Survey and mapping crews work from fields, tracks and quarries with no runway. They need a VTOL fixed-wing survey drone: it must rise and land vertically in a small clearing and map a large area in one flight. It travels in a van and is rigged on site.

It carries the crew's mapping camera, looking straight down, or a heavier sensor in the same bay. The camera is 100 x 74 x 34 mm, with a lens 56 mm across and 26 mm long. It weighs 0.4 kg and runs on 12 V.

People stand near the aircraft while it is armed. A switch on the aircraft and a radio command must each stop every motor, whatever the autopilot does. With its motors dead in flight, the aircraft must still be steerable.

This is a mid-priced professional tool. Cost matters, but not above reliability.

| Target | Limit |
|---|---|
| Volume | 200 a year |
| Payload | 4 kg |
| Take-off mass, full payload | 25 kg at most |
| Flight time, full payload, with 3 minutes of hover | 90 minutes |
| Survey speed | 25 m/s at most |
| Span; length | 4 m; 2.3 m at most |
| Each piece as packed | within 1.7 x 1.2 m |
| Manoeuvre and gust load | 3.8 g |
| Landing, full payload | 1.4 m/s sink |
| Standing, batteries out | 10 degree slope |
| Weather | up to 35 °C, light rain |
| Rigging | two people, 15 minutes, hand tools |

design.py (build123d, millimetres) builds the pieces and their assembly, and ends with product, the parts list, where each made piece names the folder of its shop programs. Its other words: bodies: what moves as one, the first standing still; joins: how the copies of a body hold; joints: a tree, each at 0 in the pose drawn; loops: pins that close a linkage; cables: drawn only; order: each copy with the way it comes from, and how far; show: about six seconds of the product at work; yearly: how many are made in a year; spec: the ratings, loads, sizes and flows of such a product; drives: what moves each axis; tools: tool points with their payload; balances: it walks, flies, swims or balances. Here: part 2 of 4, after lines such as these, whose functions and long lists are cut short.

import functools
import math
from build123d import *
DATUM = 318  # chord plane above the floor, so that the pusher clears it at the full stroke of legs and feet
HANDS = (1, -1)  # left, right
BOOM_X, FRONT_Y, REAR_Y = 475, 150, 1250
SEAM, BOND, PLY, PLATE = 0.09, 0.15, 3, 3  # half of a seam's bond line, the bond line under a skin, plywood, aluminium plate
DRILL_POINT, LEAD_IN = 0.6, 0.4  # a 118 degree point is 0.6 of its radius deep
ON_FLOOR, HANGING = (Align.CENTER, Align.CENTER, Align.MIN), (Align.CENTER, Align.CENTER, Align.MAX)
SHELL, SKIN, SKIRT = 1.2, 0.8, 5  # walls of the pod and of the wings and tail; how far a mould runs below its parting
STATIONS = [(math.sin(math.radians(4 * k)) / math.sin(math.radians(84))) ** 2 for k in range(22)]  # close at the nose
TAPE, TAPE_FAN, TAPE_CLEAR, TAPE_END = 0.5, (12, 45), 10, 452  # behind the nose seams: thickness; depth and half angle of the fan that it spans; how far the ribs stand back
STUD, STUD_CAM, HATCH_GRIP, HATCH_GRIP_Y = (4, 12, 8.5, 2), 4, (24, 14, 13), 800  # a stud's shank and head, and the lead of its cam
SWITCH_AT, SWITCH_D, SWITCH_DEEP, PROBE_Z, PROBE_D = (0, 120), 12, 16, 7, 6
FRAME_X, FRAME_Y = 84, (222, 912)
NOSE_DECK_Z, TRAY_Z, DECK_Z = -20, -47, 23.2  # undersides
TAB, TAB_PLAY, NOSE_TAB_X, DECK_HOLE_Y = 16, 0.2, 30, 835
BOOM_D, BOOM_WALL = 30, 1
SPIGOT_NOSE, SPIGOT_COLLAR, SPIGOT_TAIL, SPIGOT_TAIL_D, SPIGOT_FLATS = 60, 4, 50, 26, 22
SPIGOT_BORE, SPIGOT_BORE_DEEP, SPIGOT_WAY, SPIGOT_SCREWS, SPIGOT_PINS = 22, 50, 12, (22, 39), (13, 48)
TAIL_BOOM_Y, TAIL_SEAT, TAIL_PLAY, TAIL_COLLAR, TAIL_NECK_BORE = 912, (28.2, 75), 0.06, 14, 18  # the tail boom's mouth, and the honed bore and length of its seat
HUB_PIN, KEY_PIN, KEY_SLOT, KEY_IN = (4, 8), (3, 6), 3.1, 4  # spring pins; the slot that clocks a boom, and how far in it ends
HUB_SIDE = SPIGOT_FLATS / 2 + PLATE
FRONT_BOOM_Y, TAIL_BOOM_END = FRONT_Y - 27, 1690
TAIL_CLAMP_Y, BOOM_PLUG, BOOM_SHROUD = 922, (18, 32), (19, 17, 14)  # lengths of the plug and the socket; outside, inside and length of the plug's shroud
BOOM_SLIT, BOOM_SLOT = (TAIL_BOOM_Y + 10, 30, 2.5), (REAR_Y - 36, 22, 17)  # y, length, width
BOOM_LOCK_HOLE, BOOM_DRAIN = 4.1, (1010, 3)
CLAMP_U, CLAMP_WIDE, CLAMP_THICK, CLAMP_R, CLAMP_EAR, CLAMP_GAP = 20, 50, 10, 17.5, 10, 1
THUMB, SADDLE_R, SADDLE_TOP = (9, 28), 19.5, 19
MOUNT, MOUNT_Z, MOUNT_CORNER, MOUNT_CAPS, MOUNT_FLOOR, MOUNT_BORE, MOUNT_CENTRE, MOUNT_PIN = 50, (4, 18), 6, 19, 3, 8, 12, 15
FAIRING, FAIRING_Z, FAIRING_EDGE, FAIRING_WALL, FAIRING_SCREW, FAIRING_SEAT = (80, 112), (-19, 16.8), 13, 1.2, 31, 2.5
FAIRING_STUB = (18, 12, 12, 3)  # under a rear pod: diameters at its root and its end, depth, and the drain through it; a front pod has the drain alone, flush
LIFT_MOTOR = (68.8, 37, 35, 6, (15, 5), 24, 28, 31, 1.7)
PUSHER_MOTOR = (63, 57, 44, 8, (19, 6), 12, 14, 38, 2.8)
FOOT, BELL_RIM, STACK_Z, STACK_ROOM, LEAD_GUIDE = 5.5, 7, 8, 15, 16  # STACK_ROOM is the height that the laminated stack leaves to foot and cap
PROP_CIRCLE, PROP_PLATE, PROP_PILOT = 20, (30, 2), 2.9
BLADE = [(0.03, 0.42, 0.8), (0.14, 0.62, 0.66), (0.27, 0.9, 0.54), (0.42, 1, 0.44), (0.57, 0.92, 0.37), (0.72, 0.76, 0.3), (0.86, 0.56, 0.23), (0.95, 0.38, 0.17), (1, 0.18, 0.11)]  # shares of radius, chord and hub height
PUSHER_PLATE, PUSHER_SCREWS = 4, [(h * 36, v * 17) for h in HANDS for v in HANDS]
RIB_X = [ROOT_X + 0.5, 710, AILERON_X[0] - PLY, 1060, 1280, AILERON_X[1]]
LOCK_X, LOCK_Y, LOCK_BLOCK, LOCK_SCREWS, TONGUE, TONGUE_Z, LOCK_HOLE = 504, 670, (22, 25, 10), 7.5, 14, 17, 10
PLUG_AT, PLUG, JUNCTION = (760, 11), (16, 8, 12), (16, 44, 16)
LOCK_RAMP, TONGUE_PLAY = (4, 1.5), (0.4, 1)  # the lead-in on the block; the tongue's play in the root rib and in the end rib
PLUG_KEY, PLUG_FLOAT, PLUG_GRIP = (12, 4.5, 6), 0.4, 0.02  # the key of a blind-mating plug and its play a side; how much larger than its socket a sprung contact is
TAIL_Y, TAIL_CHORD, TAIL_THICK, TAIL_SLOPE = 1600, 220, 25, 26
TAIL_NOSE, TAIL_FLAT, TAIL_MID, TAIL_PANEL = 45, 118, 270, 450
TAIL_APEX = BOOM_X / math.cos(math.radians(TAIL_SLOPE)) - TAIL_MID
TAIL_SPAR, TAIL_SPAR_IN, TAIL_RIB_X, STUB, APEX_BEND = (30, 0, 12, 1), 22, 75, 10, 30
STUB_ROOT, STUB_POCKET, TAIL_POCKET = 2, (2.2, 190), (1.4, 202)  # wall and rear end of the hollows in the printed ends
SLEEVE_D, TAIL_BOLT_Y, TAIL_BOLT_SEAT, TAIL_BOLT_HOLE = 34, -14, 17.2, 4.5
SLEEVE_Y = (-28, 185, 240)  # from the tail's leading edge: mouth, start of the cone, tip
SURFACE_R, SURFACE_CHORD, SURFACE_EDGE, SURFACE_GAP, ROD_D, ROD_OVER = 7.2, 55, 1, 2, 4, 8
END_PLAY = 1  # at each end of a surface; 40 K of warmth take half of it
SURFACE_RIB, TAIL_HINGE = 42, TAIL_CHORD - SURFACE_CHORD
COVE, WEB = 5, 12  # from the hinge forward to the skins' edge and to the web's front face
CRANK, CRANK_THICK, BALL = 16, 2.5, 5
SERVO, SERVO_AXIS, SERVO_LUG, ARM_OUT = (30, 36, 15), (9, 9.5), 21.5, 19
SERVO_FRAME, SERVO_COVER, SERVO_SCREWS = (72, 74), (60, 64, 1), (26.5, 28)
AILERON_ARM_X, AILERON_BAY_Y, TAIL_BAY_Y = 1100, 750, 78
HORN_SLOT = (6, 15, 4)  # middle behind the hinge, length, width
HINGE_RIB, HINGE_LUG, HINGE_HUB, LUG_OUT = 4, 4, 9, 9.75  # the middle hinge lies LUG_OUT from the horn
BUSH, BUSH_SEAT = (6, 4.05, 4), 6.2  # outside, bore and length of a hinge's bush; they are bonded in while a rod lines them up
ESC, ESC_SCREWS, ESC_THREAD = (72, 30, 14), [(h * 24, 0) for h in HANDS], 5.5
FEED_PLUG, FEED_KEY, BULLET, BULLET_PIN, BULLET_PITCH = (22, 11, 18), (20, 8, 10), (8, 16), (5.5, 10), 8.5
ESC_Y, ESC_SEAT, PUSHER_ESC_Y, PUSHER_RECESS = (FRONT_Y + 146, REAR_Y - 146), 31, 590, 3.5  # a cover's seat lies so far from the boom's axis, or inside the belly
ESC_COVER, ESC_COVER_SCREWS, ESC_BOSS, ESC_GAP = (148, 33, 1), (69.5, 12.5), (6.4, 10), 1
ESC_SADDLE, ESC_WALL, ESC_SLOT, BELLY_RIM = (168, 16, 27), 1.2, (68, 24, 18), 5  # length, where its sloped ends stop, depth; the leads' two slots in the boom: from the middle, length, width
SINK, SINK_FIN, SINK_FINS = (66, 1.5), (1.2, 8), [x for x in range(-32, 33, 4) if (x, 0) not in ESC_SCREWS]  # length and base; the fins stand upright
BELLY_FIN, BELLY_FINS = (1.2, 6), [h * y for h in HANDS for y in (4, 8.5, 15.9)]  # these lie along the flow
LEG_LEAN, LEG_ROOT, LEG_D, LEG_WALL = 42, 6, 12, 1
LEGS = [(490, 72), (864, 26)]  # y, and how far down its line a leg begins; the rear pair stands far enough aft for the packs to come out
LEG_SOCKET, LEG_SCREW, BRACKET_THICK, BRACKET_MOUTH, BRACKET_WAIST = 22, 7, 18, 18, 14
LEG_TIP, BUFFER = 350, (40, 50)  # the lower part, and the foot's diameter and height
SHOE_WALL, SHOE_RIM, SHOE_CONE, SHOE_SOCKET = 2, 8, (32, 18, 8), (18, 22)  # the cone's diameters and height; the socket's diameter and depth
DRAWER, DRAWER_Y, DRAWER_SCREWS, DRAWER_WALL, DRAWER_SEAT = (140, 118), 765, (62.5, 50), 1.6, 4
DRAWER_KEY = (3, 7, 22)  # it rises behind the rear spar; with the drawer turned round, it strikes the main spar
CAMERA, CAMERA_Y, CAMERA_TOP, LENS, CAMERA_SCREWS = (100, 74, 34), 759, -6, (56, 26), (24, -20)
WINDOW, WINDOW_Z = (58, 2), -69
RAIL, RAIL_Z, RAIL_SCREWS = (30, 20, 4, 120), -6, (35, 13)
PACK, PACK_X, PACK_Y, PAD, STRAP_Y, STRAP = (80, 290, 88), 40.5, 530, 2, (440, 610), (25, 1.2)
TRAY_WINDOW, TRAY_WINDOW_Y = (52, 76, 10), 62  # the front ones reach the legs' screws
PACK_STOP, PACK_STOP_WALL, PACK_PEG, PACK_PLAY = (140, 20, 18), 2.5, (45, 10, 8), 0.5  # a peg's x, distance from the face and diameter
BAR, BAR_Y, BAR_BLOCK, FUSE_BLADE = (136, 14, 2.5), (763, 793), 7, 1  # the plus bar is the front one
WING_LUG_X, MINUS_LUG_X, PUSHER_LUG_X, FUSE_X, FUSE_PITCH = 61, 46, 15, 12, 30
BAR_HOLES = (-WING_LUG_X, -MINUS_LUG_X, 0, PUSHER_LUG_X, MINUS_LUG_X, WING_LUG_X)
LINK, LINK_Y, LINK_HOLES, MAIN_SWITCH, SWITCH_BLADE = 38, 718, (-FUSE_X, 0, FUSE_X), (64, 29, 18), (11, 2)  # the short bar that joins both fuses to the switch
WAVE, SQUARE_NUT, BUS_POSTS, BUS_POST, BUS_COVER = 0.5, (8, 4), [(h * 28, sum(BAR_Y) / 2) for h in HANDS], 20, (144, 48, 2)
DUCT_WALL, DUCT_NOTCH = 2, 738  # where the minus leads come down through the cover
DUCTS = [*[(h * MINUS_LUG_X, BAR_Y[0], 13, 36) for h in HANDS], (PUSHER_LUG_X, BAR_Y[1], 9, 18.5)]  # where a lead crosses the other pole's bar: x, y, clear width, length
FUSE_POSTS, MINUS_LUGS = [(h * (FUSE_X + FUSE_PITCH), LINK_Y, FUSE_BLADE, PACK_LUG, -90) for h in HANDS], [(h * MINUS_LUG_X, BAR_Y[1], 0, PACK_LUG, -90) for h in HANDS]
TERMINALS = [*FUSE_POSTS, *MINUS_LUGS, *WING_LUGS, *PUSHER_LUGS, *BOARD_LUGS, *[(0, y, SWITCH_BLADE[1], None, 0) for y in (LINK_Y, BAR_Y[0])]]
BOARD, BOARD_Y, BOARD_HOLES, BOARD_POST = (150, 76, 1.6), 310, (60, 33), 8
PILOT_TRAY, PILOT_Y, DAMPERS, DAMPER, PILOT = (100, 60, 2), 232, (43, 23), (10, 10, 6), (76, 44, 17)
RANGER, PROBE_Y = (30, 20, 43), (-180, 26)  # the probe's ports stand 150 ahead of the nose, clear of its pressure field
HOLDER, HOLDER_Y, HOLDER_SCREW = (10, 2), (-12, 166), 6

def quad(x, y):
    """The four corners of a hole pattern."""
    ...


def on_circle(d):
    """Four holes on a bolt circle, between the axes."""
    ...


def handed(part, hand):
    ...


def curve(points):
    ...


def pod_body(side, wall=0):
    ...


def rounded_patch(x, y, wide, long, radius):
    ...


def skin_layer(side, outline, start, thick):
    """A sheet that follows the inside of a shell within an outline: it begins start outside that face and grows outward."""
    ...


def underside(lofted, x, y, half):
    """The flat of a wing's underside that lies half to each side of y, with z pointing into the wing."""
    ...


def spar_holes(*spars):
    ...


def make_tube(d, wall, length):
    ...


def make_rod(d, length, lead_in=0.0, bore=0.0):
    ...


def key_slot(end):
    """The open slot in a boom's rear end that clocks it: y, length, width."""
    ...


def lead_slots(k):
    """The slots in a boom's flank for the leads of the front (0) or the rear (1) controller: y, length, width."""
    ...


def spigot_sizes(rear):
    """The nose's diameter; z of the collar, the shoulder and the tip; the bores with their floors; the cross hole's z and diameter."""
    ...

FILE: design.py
def make_spigot(rear):
    """The boom slides over its nose up to the collar; the flats of its tail lie between the hub plates. The hole in its top takes a pin, or at the rear the M4 lock screw."""
    nose, (collar, shoulder, tip), bores, (cross, cross_d) = spigot_sizes(rear)
    tail, way, end = SPIGOT_TAIL_D / 2, SPIGOT_WAY / 2, -SPIGOT_COLLAR - SPIGOT_TAIL
    inside = [(bores[0][0] / 2, tip)]
    for (d, floor), (smaller, _) in zip(bores, bores[1:] + [(SPIGOT_WAY, end)]):
        inside += [(d / 2, floor), (smaller / 2, floor - (d - smaller) / 2 * DRILL_POINT)]
    with BuildPart() as spigot:
        with BuildSketch(Plane.XZ):
            Polygon((way, end), (tail - 0.5, end), (tail, end + 0.5), (tail, collar), (BOOM_D / 2, collar), (BOOM_D / 2, shoulder), (nose / 2, shoulder),
                    (nose / 2, tip - 1), (nose / 2 - 1, tip), *inside, align=None)
        revolve(axis=Axis.Z)
        with BuildSketch(Plane.XZ):
            with Locations([(h * (SPIGOT_FLATS / 2 + 10), end - 10) for h in HANDS]):
                RectangleRounded(20, 2 * (SPIGOT_TAIL + 10), 3)
        extrude(amount=BOOM_D, both=True, mode=Mode.SUBTRACT)
        with BuildSketch(Plane.YZ):
            with Locations([(0, -z) for z in SPIGOT_SCREWS]):
                Circle(2.5)  # M5
            with Locations([(0, -z) for z in SPIGOT_PINS]):
                Circle(HUB_PIN[0] / 2)
        extrude(amount=BOOM_D, both=True, mode=Mode.SUBTRACT)
        with BuildSketch(Plane.XZ):
            with Locations((0, cross)):
                Circle(cross_d / 2)
        extrude(amount=-BOOM_D, mode=Mode.SUBTRACT)
    return spigot.part


def make_tail_boom(hand):
    """Its outer flank has the slit of its honed mouth and the slots of the controller's leads. On top are the holes of the lock screw and of the motor mount's pin,
    and the slot of the motor's leads. +y is up."""
    with BuildPart() as boom:
        add(make_tube(BOOM_D, BOOM_WALL, TAIL_BOOM_END - TAIL_BOOM_Y))
        Cylinder(TAIL_SEAT[0] / 2, TAIL_SEAT[1] + 1, align=ON_FLOOR, mode=Mode.SUBTRACT)
        with BuildSketch(Plane.YZ):
            for y, long, wide in (BOOM_SLIT, *lead_slots(1)):
                with Locations((0, y - TAIL_BOOM_Y)):
                    SlotOverall(long, wide, rotation=90)
        extrude(amount=-hand * BOOM_D, mode=Mode.SUBTRACT)
        with BuildSketch(Plane.XZ):
            for y, long, wide in (BOOM_SLOT, key_slot(TAIL_BOOM_END)):
                with Locations((0, y - TAIL_BOOM_Y)):
                    SlotOverall(long, wide, rotation=90)
        extrude(amount=-BOOM_D, mode=Mode.SUBTRACT)
        for y, d, side in tail_boom_holes():
            with Locations(Location((0, 0, y - TAIL_BOOM_Y), (-90 * side, 0, 0))):
                Cylinder(d / 2, BOOM_D, align=ON_FLOOR, mode=Mode.SUBTRACT)
    return boom.part


def tail_boom_holes():
    """y, diameter, and 1 for the top wall or -1 for the bottom one."""
    return [(TAIL_CLAMP_Y, BOOM_LOCK_HOLE, 1), (*BOOM_DRAIN, -1), (REAR_Y + MOUNT_PIN, KEY_SLOT, 1), *[(TAIL_Y + TAIL_BOLT_Y, TAIL_BOLT_HOLE, side) for side in HANDS]]


def make_boom_end():
    """Bonded into the tail boom; it holds the socket of the ruddervator servo's lead, and its tab clocks it to the panel's slope."""
    with BuildPart() as disc:
        with BuildSketch():
            Circle(BOOM_D / 2 - BOOM_WALL - 0.1)
            with Locations(Rot(0, 0, -TAIL_SLOPE)):
                Rectangle(KEY_SLOT - TAB_PLAY, BOOM_D / 2 - 0.1, align=(Align.CENTER, Align.MAX))
            Rectangle(PLUG[0] + TAB_PLAY, PLUG[1] + TAB_PLAY, mode=Mode.SUBTRACT)
        extrude(amount=PLY)
    return disc.part


def make_clamp(bore):
    """Half of a boom clamp: a cap with clearance holes, or a saddle tapped M4, whose crown seats the boom's lock screw."""
    saddle = bore == 4
    with BuildPart() as clamp:
        with BuildSketch() as outline:
            Circle(SADDLE_R if saddle else CLAMP_R)
            Rectangle(CLAMP_WIDE, 2 * SADDLE_TOP, mode=Mode.INTERSECT)
            Rectangle(CLAMP_WIDE, 2 * CLAMP_EAR)
            Circle(BOOM_D / 2, mode=Mode.SUBTRACT)
            split(bisect_by=Plane.XZ.offset(CLAMP_GAP))
            fillet([v for v in outline.vertices() if abs(v.Y + CLAMP_EAR) < 0.01 and abs(v.X) < CLAMP_R], 3.5)
        extrude(amount=CLAMP_THICK)
        with BuildSketch(Plane.XZ):
            with Locations([(h * CLAMP_U, CLAMP_THICK / 2) for h in HANDS]):
                Circle(bore / 2)
            if saddle:
                with Locations((0, CLAMP_THICK / 2)):
                    Circle(2.25)
        extrude(amount=SADDLE_R, mode=Mode.SUBTRACT)
    return clamp.part


def make_motor_mount():
    """A saddle on the boom, whose axis is y; the motor's screws are sunk into its seat, and a pin in its crown clocks it."""
    low, top = MOUNT_Z
    with BuildPart() as mount:
        with BuildSketch(Plane.XY.offset(low)):
            RectangleRounded(MOUNT, MOUNT, MOUNT_CORNER)
            Circle(MOUNT_CENTRE / 2, mode=Mode.SUBTRACT)
            with Locations((0, MOUNT_PIN)):
                Circle(KEY_PIN[0] / 2, mode=Mode.SUBTRACT)
            with Locations(quad(CLAMP_U, MOUNT_CAPS)):
                Circle(2, mode=Mode.SUBTRACT)  # M4
            with Locations(on_circle(LIFT_MOTOR[2])):
                Circle(2.25, mode=Mode.SUBTRACT)
        extrude(amount=top - low)
        Cylinder(BOOM_D / 2, 2 * MOUNT, rotation=(90, 0, 0), mode=Mode.SUBTRACT)
        with Locations(on_circle(LIFT_MOTOR[2])):
            Cylinder(MOUNT_BORE / 2, top - MOUNT_FLOOR, align=ON_FLOOR, mode=Mode.SUBTRACT)
    return mount.part


def make_fairing(side, through):
    """The upper or lower half of a motor pod. The boom passes through a rear pod, and ends inside a front one."""
    def puck(wall):
        with BuildPart() as body:
            with BuildSketch(Plane.XY.offset(FAIRING_Z[0] + wall)):
                SlotOverall(FAIRING[1] - 2 * wall, FAIRING[0] - 2 * wall, rotation=90)
            extrude(amount=FAIRING_Z[1] - FAIRING_Z[0] - 2 * wall)
            fillet(body.edges().filter_by(Axis.Z, reverse=True), FAIRING_EDGE - wall)
        return body.part

    ways, screws = HANDS if through else (1,), [(h * FAIRING_SCREW, 0) for h in HANDS]
    mouths = [Plane((0, way * (FAIRING[1] / 2 + 3), 0), z_dir=(0, -way, 0), x_dir=(0, 0, -side)) for way in ways]
    with BuildPart() as room:
        add(puck(FAIRING_WALL))
        with Locations(screws):
            Cylinder(4.6, 50, mode=Mode.SUBTRACT)
    with BuildPart() as fairing:
        add(puck(0))
        for mouth in mouths:
            extrude(mouth * Face(Wire.make_circle(BOOM_D / 2 + 1.3)), amount=22)
        add(room.part, mode=Mode.SUBTRACT)
        for mouth in mouths:
            extrude(mouth * Face(Wire.make_circle(BOOM_D / 2 + 0.1)), amount=24, mode=Mode.SUBTRACT)
        split(bisect_by=Plane.XY, keep=Keep.TOP if side > 0 else Keep.BOTTOM)
        if side > 0:
            with BuildSketch():
                RectangleRounded(MOUNT + 0.8, MOUNT + 0.8, MOUNT_CORNER)
                with Locations((0, -LIFT_MOTOR[7])):
                    RectangleRounded(LEAD_GUIDE, 20, 4)  # the motor's leads
            extrude(amount=20, mode=Mode.SUBTRACT)
            with Locations(screws):
                Cylinder(1.15, 9, align=ON_FLOOR, mode=Mode.SUBTRACT)
        else:
            with Locations([(x, y, -FAIRING_SEAT) for x, y in screws]):
                Cylinder(3.1, 20, align=HANGING, mode=Mode.SUBTRACT)
                Cylinder(1.65, 20, mode=Mode.SUBTRACT)
        if side < 0:
            root, end, deep, drain = FAIRING_STUB
            with Locations((0, 0, FAIRING_Z[0])):
                if through:
                    Cone(end / 2, root / 2, deep, align=HANGING)
                    fillet(fairing.edges().sort_by(Axis.Z)[0], 3)
                Cylinder(drain / 2, 3 * deep, mode=Mode.SUBTRACT)
    return fairing.part


def make_propeller_plate():
    with BuildPart() as plate:
        with BuildSketch():
            Circle(PROP_PLATE[0] / 2)
            Circle(3, mode=Mode.SUBTRACT)
            with Locations(on_circle(PROP_CIRCLE)):
                Circle(1.65, mode=Mode.SUBTRACT)
        extrude(amount=PROP_PLATE[1])
    return plate.part


def make_pusher_mount():
    """The motor is screwed to z = 0; the countersunk face lies on the firewall."""
    with BuildPart() as mount:
        with BuildSketch():
            Circle(29)
            for spot in PUSHER_SCREWS[:2]:
                SlotCenterPoint((0, 0), spot, 13)
            Circle(8, mode=Mode.SUBTRACT)
            with Locations(PUSHER_SCREWS):
                Circle(2.25, mode=Mode.SUBTRACT)
        extrude(amount=PUSHER_PLATE)
        with Locations([(x, y, PUSHER_PLATE) for x, y in on_circle(PUSHER_MOTOR[2])]):
            CounterSinkHole(2.25, 4.5, counter_sink_angle=90)
    return mount.part


def lock_block_section():
    long, _, high = LOCK_BLOCK
    return [(-high / 2, 0), (high / 2, 0), (high / 2, long - LOCK_RAMP[0]), (high / 2 - LOCK_RAMP[1], long), (-high / 2, long)]


def make_lock_block():
    """Screwed to the outer hub plate along z; the wing's tongue rides up its ramp, and is screwed down onto its +y face."""
    long, wide, high = LOCK_BLOCK
    with BuildPart() as block:
        with BuildSketch(Plane.YZ):
            Polygon(*lock_block_section(), align=None)
        extrude(amount=wide / 2, both=True)
        with Locations([(h * LOCK_SCREWS, 0, long) for h in HANDS]):
            Hole(1.7, long)
        with Locations((0, 0, LOCK_X - BOOM_X - HUB_SIDE)):
            Cylinder(2.5, high, rotation=(90, 0, 0), mode=Mode.SUBTRACT)  # M5
    return block.part


def make_lock_tongue():
    """Its cross bar bears behind the wing's root rib."""
    reach = RIB_X[0] + PLY - LOCK_X
    with BuildPart() as tongue:
        with BuildSketch():
            Circle(TONGUE / 2)
            Rectangle(reach, TONGUE, align=(Align.MIN, Align.CENTER))
            with Locations((reach, 0)):
                Rectangle(7, TONGUE + 18, align=(Align.MIN, Align.CENTER))
            Circle(2.65, mode=Mode.SUBTRACT)
        extrude(amount=PLATE)
    return tongue.part


# ---------------------------------------------------------------- Tail: x along a panel from its middle, y from its leading edge

def tail_half(y, inset=0.0):
    return TAIL_THICK / 2 - inset - max(y - TAIL_FLAT, 0) * (TAIL_THICK / 2 - SURFACE_EDGE) / (TAIL_CHORD - TAIL_FLAT)


def tail_section(inset=0.0, rear=TAIL_CHORD):
    """An elliptic nose, flat sides and a wedge, drawn in by inset and cut off at rear."""
    with BuildSketch() as section:
        with BuildLine():
            add(Edge.make_ellipse(TAIL_NOSE - inset, tail_half(0, inset), Plane((TAIL_NOSE, 0, 0)), 90, 270))
            for side in HANDS:
                FilletPolyline(*[(y, side * tail_half(y, inset)) for y in (TAIL_NOSE, TAIL_FLAT, rear)], radius=140)
            Line((rear, tail_half(rear, inset)), (rear, -tail_half(rear, inset)))
        make_face()
    return section.sketch


def tail_pockets(wall, rear):
    """What is hollow in the printed ends of the tail: all but a rib at the spar and one at the hinge."""
    with BuildSketch() as pockets:
        add(tail_section(wall, rear))
        for y, wide in ((TAIL_SPAR[0], TAIL_SPAR[2] + 3), (TAIL_HINGE, ROD_D + 3)):
            with Locations((y, 0)):
                Rectangle(wide, TAIL_THICK, mode=Mode.SUBTRACT)
    return pockets.sketch


def half_skin(outside, inside, length, side, openings):
    """One side of a hollow panel of even section, with its openings."""
    with BuildPart() as skin:
        extrude(Plane.YZ * outside, amount=length / 2, both=True)
        extrude(Plane.YZ * inside, amount=length, both=True, mode=Mode.SUBTRACT)
        split(bisect_by=Plane.XY.offset(side * SEAM), keep=Keep.TOP if side > 0 else Keep.BOTTOM)
        if openings:
            extrude(openings, amount=20, both=True, mode=Mode.SUBTRACT)
    return skin.part


def tail_opening():
    return rounded_patch(0, TAIL_BAY_Y, SERVO_COVER[0] + 1, SERVO_COVER[1] + 1, 4.5)


def make_tail_skin(side):
    rear = TAIL_HINGE - COVE
    return half_skin(tail_section(0, rear), tail_section(SKIN, rear + 1), TAIL_PANEL - 0.6, side, tail_opening() if side < 0 else None)


def make_tail_tape():
    with BuildPart() as tape:
        with BuildSketch(Plane.YZ):
            add(tail_section(SKIN + BOND))
            add(tail_section(SKIN + BOND + TAPE), mode=Mode.SUBTRACT)
            Rectangle(2 * TAPE_CLEAR, TAIL_THICK, mode=Mode.INTERSECT)
        extrude(amount=TAIL_PANEL / 2 - STUB - 0.5, both=True)
    return tape.part


def make_tail_rib():
    with BuildPart() as rib:
        with BuildSketch():
            add(tail_section(SKIN + BOND, TAIL_HINGE - WEB))
            Rectangle(2 * (TAPE_CLEAR + 1), TAIL_THICK, mode=Mode.SUBTRACT)
            add(spar_holes(TAIL_SPAR), mode=Mode.SUBTRACT)
            with Locations((88, 0)):
                SlotOverall(86, 13, mode=Mode.SUBTRACT)
        extrude(amount=PLY)
    return rib.part


def make_tail_web():
    with BuildPart() as web:
        with BuildSketch():
            Rectangle(TAIL_PANEL - 2 * STUB - 1, 2 * tail_half(TAIL_HINGE - WEB + PLY, SKIN + BOND))
        extrude(amount=PLY)
    return web.part


def panel_end(face):
    """The stub that enters a panel's skins from the plane face, and what is cut through it: pockets, and bores for spar and hinge rod."""
    with BuildPart() as stub:
        extrude(face.offset(-1) * tail_section(SKIN + BOND, TAIL_HINGE - WEB + PLY), amount=STUB + 1, dir=face.z_dir)
    with BuildPart() as bores:
        extrude(face.offset(STUB + 1) * tail_pockets(*STUB_POCKET), amount=STUB + STUB_ROOT + 2, dir=-face.z_dir)
        for y, d, deep in ((TAIL_SPAR[0], TAIL_SPAR[2] + 2 * BOND, TAIL_SPAR_IN), (TAIL_HINGE, ROD_D + 2 * BOND, ROD_OVER)):
            with Locations(face * Location((y, 0, -deep))):
                Cylinder(d / 2, deep + STUB + 1, align=ON_FLOOR)
    return stub.part, bores.part


def make_tail_socket(hand):
    """A sleeve on the boom's end, with the root of the panel and the tail cone. The web that the boom stops on holds the servo's plug."""
    face, (mouth, cone, tip), r = Plane((TAIL_PANEL / 2, 0, 0), x_dir=(0, 1, 0), z_dir=(-1, 0, 0)), SLEEVE_Y, SLEEVE_D / 2
    boom, seat, end = TAIL_MID, BOOM_D / 2 + 0.2, TAIL_BOOM_END - TAIL_Y
    bolt = Location((boom, TAIL_BOLT_Y, 0), (0, -TAIL_SLOPE, 0))
    stub, bores = panel_end(face)
    with BuildPart() as socket:
        with BuildSketch():
            with BuildLine():
                Polyline((boom + 3, tip), (boom, tip), (boom, mouth), (boom + r - 0.8, mouth), (boom + r, mouth + 5), (boom + r, cone))
                TangentArc((boom + r, cone), (boom + 3, tip), tangent=(0, 1))
            make_face()
        revolve(axis=Axis((boom, 0, 0), (0, 1, 0)))
        extrude(face * tail_section(), amount=TAIL_MID - TAIL_PANEL / 2, dir=(1, 0, 0))
        add(stub)
        with Locations(bolt):
            Cylinder(4.5, 2 * TAIL_BOLT_SEAT)
            Cylinder(TAIL_BOLT_HOLE / 2, 2 * TAIL_BOLT_SEAT, mode=Mode.SUBTRACT)
        with BuildSketch():
            Polygon((boom, mouth), (boom + seat + 0.4, mouth), (boom + seat, mouth + 1), (boom + seat, end), (boom, end), align=None)
            Polygon((boom, end + 2.5), (boom + r - 1.3, end + 2.5), (boom + r - 1.3, cone), (boom + 11, cone + 30), (boom, tip - 2), align=None)
        revolve(axis=Axis((boom, 0, 0), (0, 1, 0)), mode=Mode.SUBTRACT)
        with Locations((boom, end, 0)):
            Box(PLUG[0] + 2 * BOND, PLUG[2], PLUG[1] + 2 * BOND, mode=Mode.SUBTRACT)
        extrude(face.offset(-STUB_ROOT) * tail_pockets(*TAIL_POCKET), amount=TAIL_MID - TAIL_PANEL / 2 - r - STUB_ROOT - 0.5, dir=(1, 0, 0), mode=Mode.SUBTRACT)
        with BuildSketch(face):
            with Locations((end + 24, 0)):
                SlotOverall(34, 12)  # the servo's lead
        extrude(amount=TAIL_PANEL / 2 - TAIL_MID, mode=Mode.SUBTRACT)
        add(bores, mode=Mode.SUBTRACT)
    return handed(socket.part, hand)


def make_apex_joiner():
    """The bend that joins the two panels; its origin is where their chord planes meet."""
    down, arm = Vector(1, 0, 0).rotate(Axis.Y, TAIL_SLOPE), TAIL_APEX - TAIL_PANEL / 2
    face = Plane(down * arm, x_dir=(0, 1, 0), z_dir=down)
    bend = Axis((0, 0, -APEX_BEND / math.cos(math.radians(TAIL_SLOPE))), (0, -1, 0))
    straight = arm - APEX_BEND * math.tan(math.radians(TAIL_SLOPE))
    stub, bores = panel_end(face)
    with BuildPart() as joiner:
        extrude(face * tail_section(), amount=straight, dir=-down)
        revolve(face.offset(-straight) * tail_section(), bend, TAIL_SLOPE)
        add(stub)
        extrude(face.offset(-STUB_ROOT) * tail_pockets(*TAIL_POCKET), amount=straight - STUB_ROOT, dir=-down, mode=Mode.SUBTRACT)
        revolve(face.offset(-straight) * tail_pockets(*TAIL_POCKET), bend, TAIL_SLOPE, mode=Mode.SUBTRACT)
        add(bores, mode=Mode.SUBTRACT)
        mirror(about=Plane.YZ)
    return joiner.part


# ---------------------------------------------------------------- Control surfaces: x along the hinge, y aft

def surface_section(inset=0.0, rear=SURFACE_CHORD):
    r, wedge = SURFACE_R - inset, math.asin((SURFACE_R - SURFACE_EDGE) / SURFACE_CHORD)
    shoulder, edge = (r * math.sin(wedge), r * math.cos(wedge)), (r - rear * math.sin(wedge)) / math.cos(wedge)
    with BuildSketch() as section:
        with BuildLine():
            ThreePointArc(shoulder, (-r, 0), (shoulder[0], -shoulder[1]))
            Polyline((shoulder[0], -shoulder[1]), (rear, -edge), (rear, edge), shoulder)
        make_face()
    return section.sketch


def surface_openings(side, horn):
    """The notch for the middle hinge, and below it the horn's slot."""
    with BuildSketch() as openings:
        add(rounded_patch(horn - math.copysign(LUG_OUT, horn), -8, HINGE_LUG + 2 * END_PLAY + 1.4, 8, 1.6))
        if side < 0:
            add(rounded_patch(horn, HORN_SLOT[0], HORN_SLOT[2], HORN_SLOT[1], 1.6))
    return openings.sketch


def make_surface_skin(length, side, horn):
    return half_skin(surface_section(), surface_section(SKIN, SURFACE_CHORD + 0.5), length, side, surface_openings(side, horn))

def make_hinge_rib():
    """It carries a bush on the hinge rod; its hub sets the end play."""
    with BuildPart() as rib:
        extrude(Plane.YZ * surface_section(SKIN + BOND, SURFACE_RIB), amount=HINGE_RIB, dir=(-1, 0, 0))
        with BuildSketch(Plane.YZ):
            Circle(HINGE_HUB / 2)
        extrude(amount=SURFACE_GAP - END_PLAY)
        Cylinder(BUSH_SEAT / 2, 20, rotation=(0, 90, 0), mode=Mode.SUBTRACT)
    return rib.part


def make_hinge_lug():
    """Bonded to the web, it holds the hinge rod beside the horn and takes the link's force."""
    with BuildPart() as lug:
        with BuildSketch(Plane.YZ):
            Circle(HINGE_HUB / 2)
            Rectangle(WEB - PLY, 4, align=(Align.MAX, Align.CENTER))
            Circle(BUSH_SEAT / 2, mode=Mode.SUBTRACT)
        extrude(amount=HINGE_LUG / 2, both=True)
        with Locations((0, PLY - WEB, 0)):
            Box(18, 1.2, 9, align=(Align.CENTER, Align.MIN, Align.CENTER))
    return lug.part


def make_horn():
    """Bonded to the middle hinge rib, clear of the rod. Its neck is set back, so that it clears the skin ahead of the hinge."""
    with BuildPart() as horn:
        with BuildSketch():
            add(surface_section(SKIN + BOND, SURFACE_RIB))
            Polygon((0.6, -4), (0.6, -8), (-3, 1.5 - CRANK), (2.6, -2.2 - CRANK), (11, -6.5), (11, -4), align=None)
            with Locations((0, -CRANK)):
                Circle(3.6)
                Circle(1, mode=Mode.SUBTRACT)  # M2
            Circle(ROD_D / 2 + 0.5, mode=Mode.SUBTRACT)
        extrude(amount=CRANK_THICK)
    return horn.part


def make_servo_frame():
    """Bonded inside a skin whose outside is z = 0; the servo's lugs and the cover are screwed to it."""
    floor, lug = SERVO_COVER[2], SERVO_AXIS[1] + 1
    with BuildPart() as frame:
        with BuildSketch(Plane.XY.offset(floor)):
            RectangleRounded(*SERVO_FRAME, 6)
            RectangleRounded(47, 51, 2, mode=Mode.SUBTRACT)
        extrude(amount=2)
        with Locations([(0, v * SERVO_SCREWS[1], floor) for v in HANDS]):
            Box(2 * SERVO_SCREWS[0], 2.5, 7, align=ON_FLOOR)  # ribs that take the servo's torque to the corners
        with Locations([(x, y, floor) for x, y in quad(*SERVO_SCREWS)]):
            Cylinder(3, 7, align=ON_FLOOR)
            Cylinder(0.85, 7, align=ON_FLOOR, mode=Mode.SUBTRACT)
        for v in HANDS:
            with BuildSketch(Plane.YZ):
                Polygon(*[(v * y, z) for y, z in ((25.5, floor), (30, floor), (30, lug + 6), (18.4, lug + 6), (18.4, lug), (25.5, lug))][::v], align=None)
            extrude(amount=7, both=True)
        with Locations([(0, v * SERVO_LUG, lug) for v in HANDS]):
            Cylinder(0.85, 6, align=ON_FLOOR, mode=Mode.SUBTRACT)
    return frame.part


def make_servo_cover():
    with BuildPart() as cover:
        with BuildSketch():
            RectangleRounded(*SERVO_COVER[:2], 4)
            with Locations(quad(*SERVO_SCREWS)):
                Circle(1.25, mode=Mode.SUBTRACT)
            with Locations((-ARM_OUT, SERVO_AXIS[0])):
                SlotOverall(26, 4.5, rotation=90, mode=Mode.SUBTRACT)
        extrude(amount=SERVO_COVER[2])
    return cover.part


# ---------------------------------------------------------------- Legs, payload drawer and electrics

def leg_point(along, aside=0.0):
    """x and z of a point along the left leg's line, and aside from it, outward."""
    lean = math.radians(LEG_LEAN)
    return LEG_ROOT + along * math.sin(lean) + aside * math.cos(lean), -along * math.cos(lean) + aside * math.sin(lean)


def bracket_top(start):
    """The front bracket carries the battery tray; the rear one lies higher up the legs' lines."""
    return TRAY_Z + leg_point(start)[1] - leg_point(LEGS[0][1])[1]


def bracket_bottom(start):
    return leg_point(start + LEG_SOCKET, BRACKET_MOUTH / 2)[1]


def bracket_ends():
    """y and z of the middle of each bracket's end."""
    return [(y, (bracket_top(start) + bracket_bottom(start)) / 2) for y, start in LEGS]


def bracket_window():
    return BRACKET_THICK + TAB_PLAY, round(bracket_top(0) - bracket_bottom(0) + TAB_PLAY, 1)


def leg_screws(start):
    x, z = leg_point(start + LEG_SCREW)
    return [(h * x, z) for h in HANDS]


def rail_screws():
    return [(DRAWER_Y + v * RAIL_SCREWS[0], RAIL_Z - RAIL_SCREWS[1]) for v in HANDS]


def lock_screws():
    return [(LOCK_Y + v * LOCK_SCREWS, TONGUE_Z - LOCK_BLOCK[2] / 2) for v in HANDS]


def damper_spots():
    return [(x, PILOT_Y + y) for x, y in quad(*DAMPERS)]


def board_spots():
    return [(x, BOARD_Y + y) for x, y in quad(*BOARD_HOLES)]


def drilled(d, deep):
    """A blind hole down z, with the drill's point."""
    with BuildPart() as blind:
        with BuildSketch(Plane.XZ):
            Polygon((0, 1), (0, -deep - d / 2 * DRILL_POINT), (d / 2, -deep), (d / 2, 1), align=None)
        revolve(axis=Axis.Z)
    return blind.part


def make_leg_bracket(start):
    """A beam with the sockets of two legs, whose ends pass through the side frames and their cleats; its y is the aircraft's z."""
    top, mouth = bracket_top(start), start + LEG_SOCKET
    outer, inner = leg_point(mouth, BRACKET_MOUTH / 2), leg_point(mouth, -BRACKET_MOUTH / 2)
    waist = (inner[0] - (top - BRACKET_WAIST - inner[1]) * math.tan(math.radians(LEG_LEAN)), top - BRACKET_WAIST)
    half = [waist, inner, outer, (FRAME_X + PLY + PLATE, outer[1]), (FRAME_X + PLY + PLATE, top)]
    with BuildPart() as bracket:
        with BuildSketch() as outline:
            Polygon(*half, *[(-x, z) for x, z in half[::-1]], align=None)
            fillet([outline.vertices().sort_by_distance((h * x, z, 0))[0] for x, z in (waist, outer) for h in HANDS], 5.5)
        extrude(amount=BRACKET_THICK)
        for h in HANDS:
            x, z = leg_point(mouth)
            with Locations(Plane((h * x, z, BRACKET_THICK / 2), z_dir=(h * math.sin(math.radians(LEG_LEAN)), -math.cos(math.radians(LEG_LEAN)), 0))):
                add(drilled(LEG_D + 0.1, LEG_SOCKET), mode=Mode.SUBTRACT)
        with Locations([(x, z, BRACKET_THICK) for x, z in leg_screws(start)]):
            CounterBoreHole(1.5, 1.7, BRACKET_THICK / 2)  # M3 in the rear wall
    return bracket.part


def make_leg_cleat(long, high, above):
    """Bonded outside a side frame, it keeps a bracket from turning when a foot catches."""
    with BuildPart() as cleat:
        with BuildSketch():
            with Locations((0, above)):
                RectangleRounded(long, high, 4)
            Rectangle(*bracket_window(), mode=Mode.SUBTRACT)
        extrude(amount=PLATE)
    return cleat.part


def make_foot_shoe():
    """Bonded on a leg's end, which comes down from -x. Its cup holds the foot upright; z = 0 is the foot's top."""
    (d, _), (root, neck, high), (outside, deep) = BUFFER, SHOE_CONE, SHOE_SOCKET
    tip = Location((0, 0, leg_point(LEG_TIP)[1] + DATUM - BUFFER[1]), (0, -LEG_LEAN, 0))
    with BuildPart() as shoe:
        with Locations((0, 0, SHOE_WALL)):
            Cylinder(d / 2 + SHOE_WALL, SHOE_WALL + SHOE_RIM, align=HANGING)
            fillet(shoe.edges().sort_by(Axis.Z)[-1], 1.5)
            Cone(root / 2, neck / 2, high, align=ON_FLOOR)
        with BuildSketch(Plane(tip * Rot(90, 0, 0))):
            SlotCenterPoint((0, deep), (0, 0), outside)
            Rectangle(outside, 2 * deep, align=(Align.MIN, Align.CENTER), mode=Mode.INTERSECT)
        revolve(axis=Axis(tip))
        with Locations(tip * Pos(0, 0, deep)):
            CounterSinkHole(LEG_D / 2 + BOND, LEG_D / 2 + BOND + LEAD_IN, deep, 90, mode=Mode.SUBTRACT)
        Cylinder(d / 2 + BOND, SHOE_RIM, align=HANGING, mode=Mode.SUBTRACT)
    return shoe.part


def make_probe_holder():
    """Bonded into the nose. The probe slides into its mouth, where a set screw holds it, and the hoses run on through it."""
    with BuildPart() as holder:
        add(make_tube(*HOLDER, HOLDER_Y[1] - HOLDER_Y[0]))
        add(drilled(PROBE_D + 0.1, PROBE_Y[1] - HOLDER_Y[0]).mirror(Plane.XY), mode=Mode.SUBTRACT)
        with Locations(Location((0, 0, HOLDER_SCREW), (90, 0, 0))):
            Cylinder(1.5, HOLDER[0], align=ON_FLOOR, mode=Mode.SUBTRACT)  # M3
    return holder.part


def make_payload_rail():
    """An angle along z: the drawer hangs from its x leg, and its y leg lies on a side frame. All holes are M4."""
    wide, high, wall, long = RAIL
    with BuildPart() as rail:
        with BuildSketch():
            Polygon((0, 0), (wide, 0), (wide, wall), (wall, wall), (wall, high), (0, high), align=None)
        extrude(amount=long)
        with Locations([(FRAME_X - DRAWER_SCREWS[0], 0, long / 2 + v * DRAWER_SCREWS[1]) for v in HANDS]):
            Cylinder(2, 4 * wall, rotation=(90, 0, 0), mode=Mode.SUBTRACT)
        with Locations([(0, RAIL_SCREWS[1], long / 2 + v * RAIL_SCREWS[0]) for v in HANDS]):
            Cylinder(2, 4 * wall, rotation=(0, 90, 0), mode=Mode.SUBTRACT)
    return rail.part


def make_payload_drawer():
    """A flush piece of the belly with a window, two cheeks for the camera, four posts that are screwed up to the rails, and a key."""
    posts, cheek = [(x, DRAWER_Y + y) for x, y in quad(*DRAWER_SCREWS)], CAMERA[0] / 2 + DRAWER_WALL / 2
    top = Plane.XY.offset(RAIL_Z - RAIL[2])
    with BuildPart() as drawer:
        with BuildSketch(top):
            with Locations([(h * cheek, DRAWER_Y) for h in HANDS]):
                Rectangle(DRAWER_WALL, 2 * DRAWER_SCREWS[1] + DRAWER_WALL)
            with Locations([(x, DRAWER_Y + y) for x, y in quad((cheek + DRAWER_SCREWS[0]) / 2, DRAWER_SCREWS[1])]):
                Rectangle(DRAWER_SCREWS[0] - cheek, DRAWER_WALL)
            with Locations(posts):
                Circle(5.4)
        extrude(amount=-80)
        with Locations((CAMERA[0] / 2, DRAWER_Y + DRAWER_SCREWS[1] + DRAWER_WALL / 2, top.origin.Z - DRAWER_SEAT)):
            Box(*DRAWER_KEY[:2], DRAWER_KEY[2] + DRAWER_SEAT, align=(Align.MIN, Align.MAX, Align.MIN))
        with Locations((0, CAMERA_Y, WINDOW_Z + 3)):
            Cylinder(WINDOW[0] / 2 + 2.5, 20, align=HANGING)
        add(skin_layer(-1, rounded_patch(0, DRAWER_Y, DRAWER[0] + 8, DRAWER[1] + 8, 10), 0.2, 50), mode=Mode.SUBTRACT)
        add(skin_layer(-1, rounded_patch(0, DRAWER_Y, *DRAWER, 6), SHELL - 2, 2))
        with Locations((0, CAMERA_Y, WINDOW_Z)):
            Cylinder(WINDOW[0] / 2 + 0.15, 10, align=ON_FLOOR, mode=Mode.SUBTRACT)
            Cylinder(WINDOW[0] / 2 - 2.5, 30, mode=Mode.SUBTRACT)
        with Locations([top.offset(-DRAWER_SEAT) * Location(spot) for spot in posts]):
            Cylinder(4.1, 80, align=HANGING, mode=Mode.SUBTRACT)
            Cylinder(2.25, 20, mode=Mode.SUBTRACT)
        with BuildSketch(Plane.YZ):
            with Locations([(CAMERA_Y + v * CAMERA_SCREWS[0], CAMERA_SCREWS[1]) for v in HANDS]):
                Circle(1.7)
            with Locations((DRAWER_Y - 2, -42)):
                SlotOverall(70, 24)
        extrude(amount=cheek + 2, both=True, mode=Mode.SUBTRACT)
    return drawer.part


def cover_bosses(high):
    """The four bosses of a controller's cover, with their pilot holes."""
    with BuildPart() as bosses:
        with Locations(quad(*ESC_COVER_SCREWS)):
            Cylinder(ESC_BOSS[0] / 2, high, align=ON_FLOOR)
            Cylinder(1.15, ESC_BOSS[1], align=ON_FLOOR, mode=Mode.SUBTRACT)
    return bosses.part


def make_controller_frame():
    """A saddle that is bonded on a boom, with room for a controller and its plugs. Two collars locate it in the boom's slots, and line them for the leads.
    The cover lies on z = 0, and the boom along x."""
    (top, wide, _), (long, knee, deep) = ESC_COVER, ESC_SADDLE
    boom, slots = Location((0, 0, ESC_SEAT), (0, 90, 0)), [(h * ESC_SLOT[0], 0) for h in HANDS]

    def saddle(inset):
        half = [(top / 2 - 1.2 * inset, 0), (long / 2 - inset, knee), (long / 2 - inset, deep - 3.5 * inset)]
        with BuildPart() as body:
            with BuildSketch(Plane.XZ):
                Polygon(*half, *[(-x, z) for x, z in half[::-1]], align=None)
            extrude(amount=wide / 2 - inset, both=True)
            with Locations(boom):
                Cylinder(BOOM_D / 2 + BOND + inset, 2 * long, mode=Mode.SUBTRACT)
        return body.part

    with BuildPart() as collars:
        with BuildSketch(Plane.XY.offset(ESC_SEAT)):
            with Locations(slots):
                SlotOverall(*[size - 2 * BOND for size in ESC_SLOT[1:]])
        extrude(amount=-BOOM_D)
        with Locations(boom):
            Cylinder(BOOM_D / 2 + ESC_WALL / 2, 2 * long, mode=Mode.INTERSECT)
            Cylinder(BOOM_D / 2 - BOOM_WALL - 0.5, 2 * long, mode=Mode.SUBTRACT)
    with BuildPart() as frame:
        add(saddle(0))
        add(saddle(ESC_WALL), mode=Mode.SUBTRACT)
        add(cover_bosses(deep))
        with Locations(quad((ESC[0] + ESC_WALL) / 2 + 0.3, wide / 2 - 1.5)):
            Box(ESC_WALL, 2.6, deep, align=ON_FLOOR)  # the controller's end stops
        add(saddle(0), mode=Mode.INTERSECT)
        add(collars.part)
        with BuildSketch(Plane.XY.offset(ESC_SEAT)):
            with Locations(slots):
                SlotOverall(*[size - 2 * BOND - 2 for size in ESC_SLOT[1:]])
        extrude(amount=ESC[2] - ESC_SEAT, mode=Mode.SUBTRACT)
    return frame.part


def pusher_bay():
    return underside(pod_body, 0, PUSHER_ESC_Y, ESC_COVER[0] / 2) * Location((0, 0, PUSHER_RECESS), (0, 0, -90))


def make_belly_frame():
    """The seat of the pusher controller's cover, on a rim that follows the belly. Two bridges hold the controller while it is plugged in."""
    bay, (long, wide, _), play = pusher_bay(), ESC_COVER, 0.3
    with BuildPart() as frame:
        with BuildSketch(Plane(bay)):
            RectangleRounded(long + 2 * BELLY_RIM, wide + 2 * BELLY_RIM, 4)
            Rectangle(long + 2 * ESC_GAP, wide + 2 * ESC_GAP, mode=Mode.SUBTRACT)
        extrude(amount=-6)
        add(skin_layer(-1, rounded_patch(0, PUSHER_ESC_Y, wide + 20, long + 20, 4), -BOND, 20), mode=Mode.SUBTRACT)
        with BuildSketch(Plane(bay)):
            RectangleRounded(long + 2 * BELLY_RIM, wide + 2 * BELLY_RIM, 4)
            Rectangle(long - 4, ESC[1] + 2 * play, mode=Mode.SUBTRACT)
        extrude(amount=2)
        add(bay * cover_bosses(ESC_BOSS[1] + ESC_WALL))
        with Locations([bay * Pos(spot) for spot in ESC_SCREWS]):
            Box(8, wide + 1, ESC[2] + play + ESC_WALL, align=ON_FLOOR)
            Box(8, ESC[1] + 2 * play, ESC[2] + play, align=ON_FLOOR, mode=Mode.SUBTRACT)
    return frame.part


def make_controller_cover():
    """It lies between a controller and its heat sink, on thermal paste."""
    with BuildPart() as cover:
        add(make_plate(ESC_COVER, 1.5, ESC_COVER_SCREWS))
        with Locations(ESC_SCREWS):
            Hole(1.7)
    return cover.part


def fin_section(wide, fin, fins):
    """Round an extruded heat sink, whose base hangs from 0."""
    (thick, high), base = fin, SINK[1]
    teeth = [(round(x + u * thick / 2, 2), -base - z) for x in sorted(fins) for u, z in ((-1, 0), (-1, high), (1, high), (1, 0))]
    points = [(-wide / 2, 0), (-wide / 2, -base), *teeth, (wide / 2, -base), (wide / 2, 0)]
    return [point for point in points if points.count(point) == 1]


def make_heat_sink():
    """In the 11 m/s of a hover's wash it gives 1.2 K/W: 38 W of loss leave a controller at 81 C on a 35 C day."""
    with BuildPart() as sink:
        with BuildSketch(Plane.XZ):
            Polygon(*fin_section(SINK[0], SINK_FIN, SINK_FINS), align=None)
        extrude(amount=ESC_COVER[1] / 2, both=True)
        with Locations(ESC_SCREWS):
            Hole(1.7, SINK[1])
    return sink.part


def make_belly_cover():
    """It carries the pusher's controller on thermal paste, and its fins stand in the outside air."""
    with BuildPart() as cover:
        with BuildSketch(Plane.YZ):
            Polygon(*fin_section(ESC_COVER[1], BELLY_FIN, BELLY_FINS), align=None)
        extrude(amount=ESC_COVER[0] / 2, both=True)
        with Locations(quad(*ESC_COVER_SCREWS) + ESC_SCREWS):
            Hole(1.7, SINK[1])
    return cover.part


def nut_top(terminal):
    """The height over the deck of a terminal's nut, which bears straight on the bar or the fuse's blade above it."""
    return BAR_BLOCK + BAR[2] * (terminal in FUSE_POSTS)


def make_bus_block():
    """It insulates and holds the three bars and the fuses' posts, and keeps each terminal's nut from turning; no terminal's preload goes through it.
    Where a lead crosses the other pole's bar it lies in a duct, under whose floor the bar slides in from the side. Two posts carry the cover."""
    tunnel = (BAR[1] + 0.5, BAR[2] + 0.3)
    with BuildPart() as block:
        with BuildSketch():
            with Locations([(0, y) for y in BAR_Y]):
                RectangleRounded(BAR[0] + 2, 13, 3)
            with Locations((0, LINK_Y)):
                RectangleRounded(LINK, 13, 3)
            with Locations(BUS_POSTS):
                Rectangle(8, BAR_Y[1] - BAR_Y[0])
        extrude(amount=BAR_BLOCK)
        with BuildSketch():
            with Locations((0, LINK_Y)):
                Rectangle(2 * (FUSE_X + FUSE_PITCH), 10)
            with Locations([(x, (y + BAR_Y[0]) / 2) for x, y, *_ in FUSE_POSTS]):
                Rectangle(8, BAR_Y[0] - LINK_Y)
        extrude(amount=3)
        with Locations([post[:2] for post in FUSE_POSTS]):
            Cylinder(7.5, BAR_BLOCK + BAR[2], align=ON_FLOOR)
        for x, y, wide, long in DUCTS:
            with Locations([(x + h * (wide + DUCT_WALL) / 2, y) for h in HANDS]):
                Box(DUCT_WALL, long, BUS_POST, align=ON_FLOOR)
            with Locations((x, y)):
                Box(wide, tunnel[0] + 2 * DUCT_WALL, BAR_BLOCK + tunnel[1] + DUCT_WALL, align=ON_FLOOR)
        with Locations([(0, y, BAR_BLOCK) for y in BAR_Y]):
            Box(BAR[0], *tunnel, align=ON_FLOOR, mode=Mode.SUBTRACT)
        with Locations([(*terminal[:2], nut_top(terminal)) for terminal in TERMINALS]):
            Box(SQUARE_NUT[0] + 2 * BOND, SQUARE_NUT[0] + 2 * BOND, SQUARE_NUT[1], align=HANGING, mode=Mode.SUBTRACT)
            Cylinder(2.75, BUS_POST, align=HANGING, mode=Mode.SUBTRACT)
        with Locations([(x, y, BUS_POST) for x, y in BUS_POSTS]):
            Cylinder(3.5, BUS_POST, align=HANGING)
            Cylinder(1.15, 10, align=HANGING, mode=Mode.SUBTRACT)
    return block.part


def make_bus_cover():
    """It keeps fingers and dropped tools off the bars and the fuses. The packs' minus leads run over it, and come down through its notches into their ducts."""
    with BuildPart() as cover:
        with BuildSketch():
            with Locations((0, sum(BAR_Y) / 2)):
                RectangleRounded(*BUS_COVER[:2], 10)
            with Locations((0, (LINK_Y + BAR_Y[0]) / 2)):
                RectangleRounded(2 * WING_LUG_X, BAR_Y[0] - LINK_Y + 18, 5)
            with Locations([(x, DUCT_NOTCH + 50) for x, *_ in MINUS_LUGS]):
                SlotOverall(100, DUCTS[0][2], rotation=90, mode=Mode.SUBTRACT)
            with Locations(BUS_POSTS):
                Circle(1.7, mode=Mode.SUBTRACT)
        extrude(amount=BUS_COVER[2])
    return cover.part


def make_bus_bar(length=BAR[0], holes=BAR_HOLES):
    with BuildPart() as bar:
        with BuildSketch():
            RectangleRounded(length, BAR[1], 3)
            with Locations([(x, 0) for x in holes]):
                Circle(2.75, mode=Mode.SUBTRACT)
        extrude(amount=BAR[2])
    return bar.part


def make_link_bar():
    return make_bus_bar(LINK, LINK_HOLES)


def make_pack_stop():
    """Pegged and bonded to the tray, it holds both packs at 9 g. They meet its face at y = 0, whose top leads them in."""
    (long, wide, high), wall = PACK_STOP, PACK_STOP_WALL
    with BuildPart() as stop:
        with BuildSketch(Plane.YZ):
            Polygon((0, 0), (wide, 0), (wide, wall), (wall, wall), (wall, high), (1, high), (0, high - 3), align=None)
        extrude(amount=long / 2, both=True)
        for x in (-60, -40, -20, 20, 40, 60):
            with BuildSketch(Plane.YZ.offset(x)):
                Polygon((wall, wall), (wide, wall), (wall, high), align=None)
            extrude(amount=1, both=True)
        with Locations([(h * PACK_PEG[0], PACK_PEG[1]) for h in HANDS]):
            Cylinder(PACK_PEG[2] / 2, PLY, align=HANGING)
        chamfer(stop.edges().group_by(Axis.Z)[0], LEAD_IN)
    return stop.part


def make_plate(size, corner, holes=(), d=3.4):
    with BuildPart() as plate:
        with BuildSketch():
            RectangleRounded(*size[:2], corner)
            if holes:
                with Locations(quad(*holes)):
                    Circle(d / 2, mode=Mode.SUBTRACT)
        extrude(amount=size[2])
    return plate.part


def make_power_board():
    return make_plate(BOARD, 3, BOARD_HOLES, 3.2)


def make_autopilot_tray():
    return make_plate(PILOT_TRAY, 5, DAMPERS)


def make_battery_pad():
    with BuildPart() as pad:
        with BuildSketch():
            RectangleRounded(PACK[0] - 6, PACK[1] - 10, 6)
            with Locations([(0, v * TRAY_WINDOW_Y) for v in HANDS]):
                RectangleRounded(*TRAY_WINDOW, mode=Mode.SUBTRACT)
        extrude(amount=PAD)
    return pad.part


# ---------------------------------------------------------------- Bought parts

def make_screw(head, d, length):
    """ISO 4762 "cap", ISO 7380 "button", ISO 10642 "sunk" or a pan-head "tapping" screw."""
    r = d / 2
    wide, high = {"cap": ({2: 1.9, 3: 2.75, 4: 3.5, 5: 4.25}.get(d), d), "button": (0.95 * d, 0.55 * d), "sunk": (1.12 * d, 0), "tapping": (0.95 * d, 0.83 * d)}[head]
    top = {"cap": [(r, 0), (wide, 0), (wide, 0.9 * high), (0.9 * wide, high)],
           "button": [(r, 0), (wide, 0), (wide, 0.15 * high), (0.8 * wide, 0.62 * high), (0.42 * wide, high)],
           "sunk": [(r, r - wide), (wide, 0)],
           "tapping": [(r, 0), (wide, 0), (wide, 0.55 * high), (0.66 * wide, high)]}[head]
    tip = [(0.1 * d, -length), (r, 0.8 * d - length)] if head == "tapping" else [(0.38 * d, -length), (r, 0.12 * d - length)]
    with BuildPart() as screw:
        with BuildSketch(Plane.XZ):
            Polygon((0, -length), *tip, *top, (0, high), align=None)
        revolve(axis=Axis.Z)
        with BuildSketch(Plane.XY.offset(high)):
            if head == "tapping":
                Rectangle(d, 0.25 * d)
                Rectangle(0.25 * d, d)
            else:
                RegularPolygon((0.39 if head == "cap" else 0.31) * d, 6, major_radius=False)
        extrude(amount=-0.4 * d, mode=Mode.SUBTRACT)
    return screw.part


def make_nut(d, flats, high, collar=0.0):
    with BuildPart() as nut:
        with BuildSketch():
            RegularPolygon(flats / 2, 6, major_radius=False)
        extrude(amount=high)
        if collar:
            Cylinder(0.47 * flats, high + collar, align=ON_FLOOR)
        Hole(d / 2, 20)
    return nut.part


def make_square_nut():
    """DIN 557 M5; it hangs from the face that bears."""
    with BuildPart() as nut:
        Box(SQUARE_NUT[0], *SQUARE_NUT, align=HANGING)
        Hole(2.5)
    return nut.part


def make_set_screw(d, length):
    """ISO 4026"""
    with BuildPart() as screw:
        Cylinder(d / 2, length, align=HANGING)
        chamfer(screw.edges().sort_by(Axis.Z)[0], 0.12 * d)
        with BuildSketch():
            RegularPolygon(d / 4, 6, major_radius=False)
        extrude(amount=-0.4 * d, mode=Mode.SUBTRACT)
    return screw.part


def make_stepped(*steps, bore=0.0):
    """A round part from (diameter, from z, to z) steps: thumb screw, receptacle, washer, cap, damper, switch, antenna, probe."""
    with BuildPart() as part:
        for d, low, high in steps:
            with Locations((0, 0, low)):
                Cylinder(d / 2, high - low, align=ON_FLOOR)
        if bore:
            Hole(bore / 2, 400)
    return part.part


def make_spring_pin(d, length):
    """ISO 8752, as it sits in its hole; the slot is left out"""
    return make_rod(d, length, 0.3, 0.6 * d)


def make_hatch_stud():
    d, long, head, high = STUD
    with BuildPart() as stud:
        Cylinder(head / 2, high, align=ON_FLOOR)
        fillet(stud.edges().sort_by(Axis.Z)[-1], 1.2)
        Cylinder(d / 2, long, align=HANGING)
        with Locations((0, 0, high)):
            Box(1.6, head, 2.4, mode=Mode.SUBTRACT)
    return stud.part


def make_case(size, corner=2.0, tapped=(), deep=4.0):
    """A bought box on z = 0, with M3 holes in its underside."""
    with BuildPart() as case:
        with BuildSketch():
            RectangleRounded(*size[:2], corner)
        extrude(amount=size[2])
        chamfer(case.edges().group_by(Axis.Z)[-1], 0.4 * min(corner, size[2]))
        if tapped:
            with Locations(tapped):
                Cylinder(1.5, deep, align=ON_FLOOR, mode=Mode.SUBTRACT)
    return case.part


def controller_ports():
    """The places of the feed's plug, at +x, and of the three phases'; z points out of the controller."""
    return [Plane((h * ESC[0] / 2, y, ESC[2] / 2), z_dir=(h, 0, 0), x_dir=(0, h, 0)).location for h, y in [(1, 0)] + [(-1, k * BULLET_PITCH) for k in (-1, 0, 1)]]


def make_controller():
    feed, *phases = controller_ports()
    with BuildPart() as controller:
        add(make_case(ESC, 3, ESC_SCREWS, ESC_THREAD))
        extrude(feed * power_key(FEED_KEY), amount=-FEED_KEY[2], mode=Mode.SUBTRACT)
        with Locations(phases):
            Hole(BULLET_PIN[0] / 2, BULLET_PIN[1])
    return controller.part


def power_key(size, grip=0.0):
    """The polarised outline of a two-pole plug's nose."""
    with BuildSketch() as key:
        Rectangle(size[0] + grip, size[1] + grip)
        chamfer(key.vertices().group_by(Axis.Y)[0], min(size[:2]) / 3)
    return key.sketch


def make_power_plug(body, key):
    """Its origin is in the mouth of its socket."""
    with BuildPart() as plug:
        add(make_case(body))
        extrude(power_key(key, PLUG_GRIP), amount=key[2], dir=(0, 0, -1))
    return plug.part


def make_phase_plug():
    """A single bullet in its sleeve, which passes every slot and bore on its lead's way."""
    return make_stepped((BULLET[0], 0, BULLET[1]), (BULLET_PIN[0] + PLUG_GRIP, -BULLET_PIN[1], 0))


def motor_radii(motor):
    """Outside of the bell, tips of the teeth, outside of the yoke."""
    tips = motor[0] / 2 - motor[8] - 2.1
    return motor[0] / 2, tips, 0.68 * tips


def make_motor_stator(motor):
    """The foot with its four M4 holes, the bearing tube and the laminated stack. A guide toward -y takes the leads away from the bell, out through its underside."""
    d, high, circle, _, (bearing, wide), slots, _, outlet, _ = motor
    _, tips, yoke = motor_radii(motor)
    with BuildPart() as stator:
        Cylinder(0.41 * d, FOOT, align=ON_FLOOR)
        Box(LEAD_GUIDE, outlet + 4, FOOT, align=(Align.CENTER, Align.MAX, Align.MIN))
        Cylinder(bearing / 2 + 3, high - 6, align=ON_FLOOR)
        with BuildSketch(Plane.XY.offset(STACK_Z)):
            Circle(yoke)
            Circle(yoke - 2.5, mode=Mode.SUBTRACT)
            Rectangle(2 * yoke - 2, 3)
            Rectangle(3, 2 * yoke - 2)
            with PolarLocations((yoke + tips) / 2 - 1, slots):
                Rectangle(tips - yoke + 1, 2.6 * yoke / slots)
            with PolarLocations(tips - 0.9, slots):
                Rectangle(1.2, 4 * tips / slots)
        extrude(amount=high - STACK_ROOM)
        Hole(bearing / 2 - 1.5, high)
        with Locations((0, 0, 0), (0, 0, high - 6 - wide)):
            Cylinder(bearing / 2, wide + 2, align=ON_FLOOR, mode=Mode.SUBTRACT)
        with Locations(on_circle(circle)):
            Cylinder(2, FOOT, align=ON_FLOOR, mode=Mode.SUBTRACT)
    return stator.part


def make_motor_winding(motor):
    """A coil on each tooth, and the ring of their connections."""
    stack, slots = motor[1] - STACK_ROOM, motor[5]
    _, tips, yoke = motor_radii(motor)
    with BuildPart() as winding:
        with PolarLocations((yoke + tips) / 2 - 0.75, slots):
            with Locations((0, 0, STACK_Z + stack / 2)):
                Box(tips - yoke - 2.1, 5.8 * yoke / slots, stack + 3)
                Box(tips - yoke, 2.6 * yoke / slots, stack, mode=Mode.SUBTRACT)
        with BuildSketch(Plane.XY.offset(FOOT + 0.3)):
            Circle(yoke + 4)
            Circle(yoke + 1.5, mode=Mode.SUBTRACT)
        extrude(amount=1.5)
    return winding.part


def make_motor_bearing(motor):
    """A shielded ball bearing: its two rings stand proud of the shields."""
    bore, (outside, wide) = motor[3] / 2, motor[4]
    with BuildPart() as bearing:
        with BuildSketch(Plane.XZ):
            with Locations((bore, 0)):
                Rectangle(outside / 2 - bore, wide, align=Align.MIN)
            with Locations([((bore + outside / 2) / 2, z) for z in (0, wide)]):
                Rectangle(outside / 2 - bore - 2.6, 0.6, mode=Mode.SUBTRACT)
        revolve(axis=Axis.Z)
    return bearing.part


def make_motor_bell(motor):
    """The steel ring with its magnets."""
    high, poles, ring = motor[1], motor[6], motor[8]
    r = motor_radii(motor)[0]
    with BuildPart() as bell:
        with BuildSketch(Plane.XY.offset(BELL_RIM)):
            Circle(r)
            Circle(r - ring, mode=Mode.SUBTRACT)
        extrude(amount=high - 5 - BELL_RIM)
        with BuildSketch(Plane.XY.offset(STACK_Z)):
            with PolarLocations(r - ring - 0.6, poles):
                Rectangle(2.2, 4.4 * r / poles)
        extrude(amount=high - STACK_ROOM)
    return bell.part


def make_motor_cap(motor, stud, screws=()):
    """The vented top of the bell, with the shaft, its retaining ring, and the propeller's seat."""
    high, shaft = motor[1], motor[3] / 2
    r = motor_radii(motor)[0]
    with BuildPart() as cap:
        with BuildSketch(Plane.XZ):
            Polygon((0, 0.5), (shaft + 1.4, 0.5), (shaft + 1.4, 1.95), (shaft - 0.02, 1.95), (shaft - 0.02, high - 5.95), (shaft + 1.4, high - 5.95), (shaft + 1.4, high - 5),
                    (r, high - 5), (r, high - 4), (r - 2, high - 3), (15, high - 1.5), (15, high), (shaft, high), (shaft, high + stud), (0, high + stud), align=None)
        revolve(axis=Axis.Z)
        with Locations((0, 0, high)):
            with PolarLocations((r + 14) / 2, 8):
                Hole((r - 21) / 2, 6)
            if screws:
                with Locations(screws):
                    Hole(1.5, 6)
    return cap.part


def make_propeller(propeller, bore, turn, screws=()):
    """Two twisted blades along y. With turn 1 it runs anticlockwise and pulls toward +z."""
    d, pitch, widest, hub = propeller

    def section(radius, chord, thick):
        r, c = radius * d / 2, chord * widest
        twist = min(math.atan(pitch / (2 * math.pi * r)), 0.06 * hub * min(radius / 0.25, 1) ** 1.5)
        plane = Plane((0, r, hub / 2), x_dir=(turn * math.cos(twist), 0, -math.sin(twist)), z_dir=(0, -turn, 0))
        line = lambda side: [plane.from_local_coords((c * (t - 0.45), side * (0.1 * t + thick * hub * 1.25 * math.sqrt(t) * (1 - t)), 0)) for t in STATIONS[::3]]
        top, bottom = line(turn), line(-turn)
        return Wire([curve(top), Edge.make_line(top[-1], bottom[-1]), curve(bottom)])

    blade = Solid.make_loft([section(*row) for row in BLADE])
    with BuildPart() as prop:
        Cylinder(15, hub, align=ON_FLOOR)
        with PolarLocations(0, 2):
            add(blade)
        Hole(bore / 2, 20)
        if screws:
            with Locations(screws):
                Hole(1.6, 20)
    return prop.part


def make_servo_case():
    """About its output's axis, x; the output leaves toward -x."""
    long, wide, thick = SERVO
    with BuildPart() as case:
        with Locations((0, -SERVO_AXIS[0], 0)):
            Box(long, wide, thick)
            fillet(case.edges().filter_by(Axis.X), 2)
            Box(12, 2 * SERVO_LUG + 7, 2)
        with Locations([(0, v * SERVO_LUG - SERVO_AXIS[0], 0) for v in HANDS]):
            Hole(1.25, 5)
        with Locations((-long / 2, 0, 0)):
            Cylinder(3.03, 16, rotation=(0, 90, 0), mode=Mode.SUBTRACT)
    return case.part


def make_servo_output():
    """The 6 mm, 25-tooth spline with its aluminium arm, tapped M2."""
    with BuildPart() as output:
        with BuildSketch(Plane.YZ.offset(-ARM_OUT)):
            Circle(4.5)
            Polygon((-4.4, -0.7), (-2.7, -CRANK), (2.7, -CRANK), (4.4, -0.7), align=None)
            with Locations((0, -CRANK)):
                Circle(2.8)
                Circle(1, mode=Mode.SUBTRACT)
        extrude(amount=CRANK_THICK / 2, both=True)
        with BuildSketch(Plane.YZ.offset(-ARM_OUT)):
            Circle(3)
        extrude(amount=ARM_OUT - SERVO[0] / 2 + 7.9)
    return output.part


def make_link_ball():
    with BuildPart() as ball:
        Sphere(BALL / 2)
        Cylinder(1.7, BALL)
        Hole(1.05, BALL)
    return ball.part


def make_link_rod(length):
    """Two ball sockets on a threaded rod, along y."""
    with BuildPart() as rod:
        with Locations((0, length / 2, 0)):
            Cylinder(1.25, length - 7, rotation=(90, 0, 0))
        with Locations((0, 9, 0), (0, length - 9, 0)):
            Cylinder(1.45, 12, rotation=(90, 0, 0))
        with Locations((0, 0, 0), (0, length, 0)):
            Cylinder(3.75, 3, rotation=(0, 90, 0))
            Sphere(BALL / 2 + 0.04, rotation=(0, 90, 0), mode=Mode.SUBTRACT)
    return rod.part
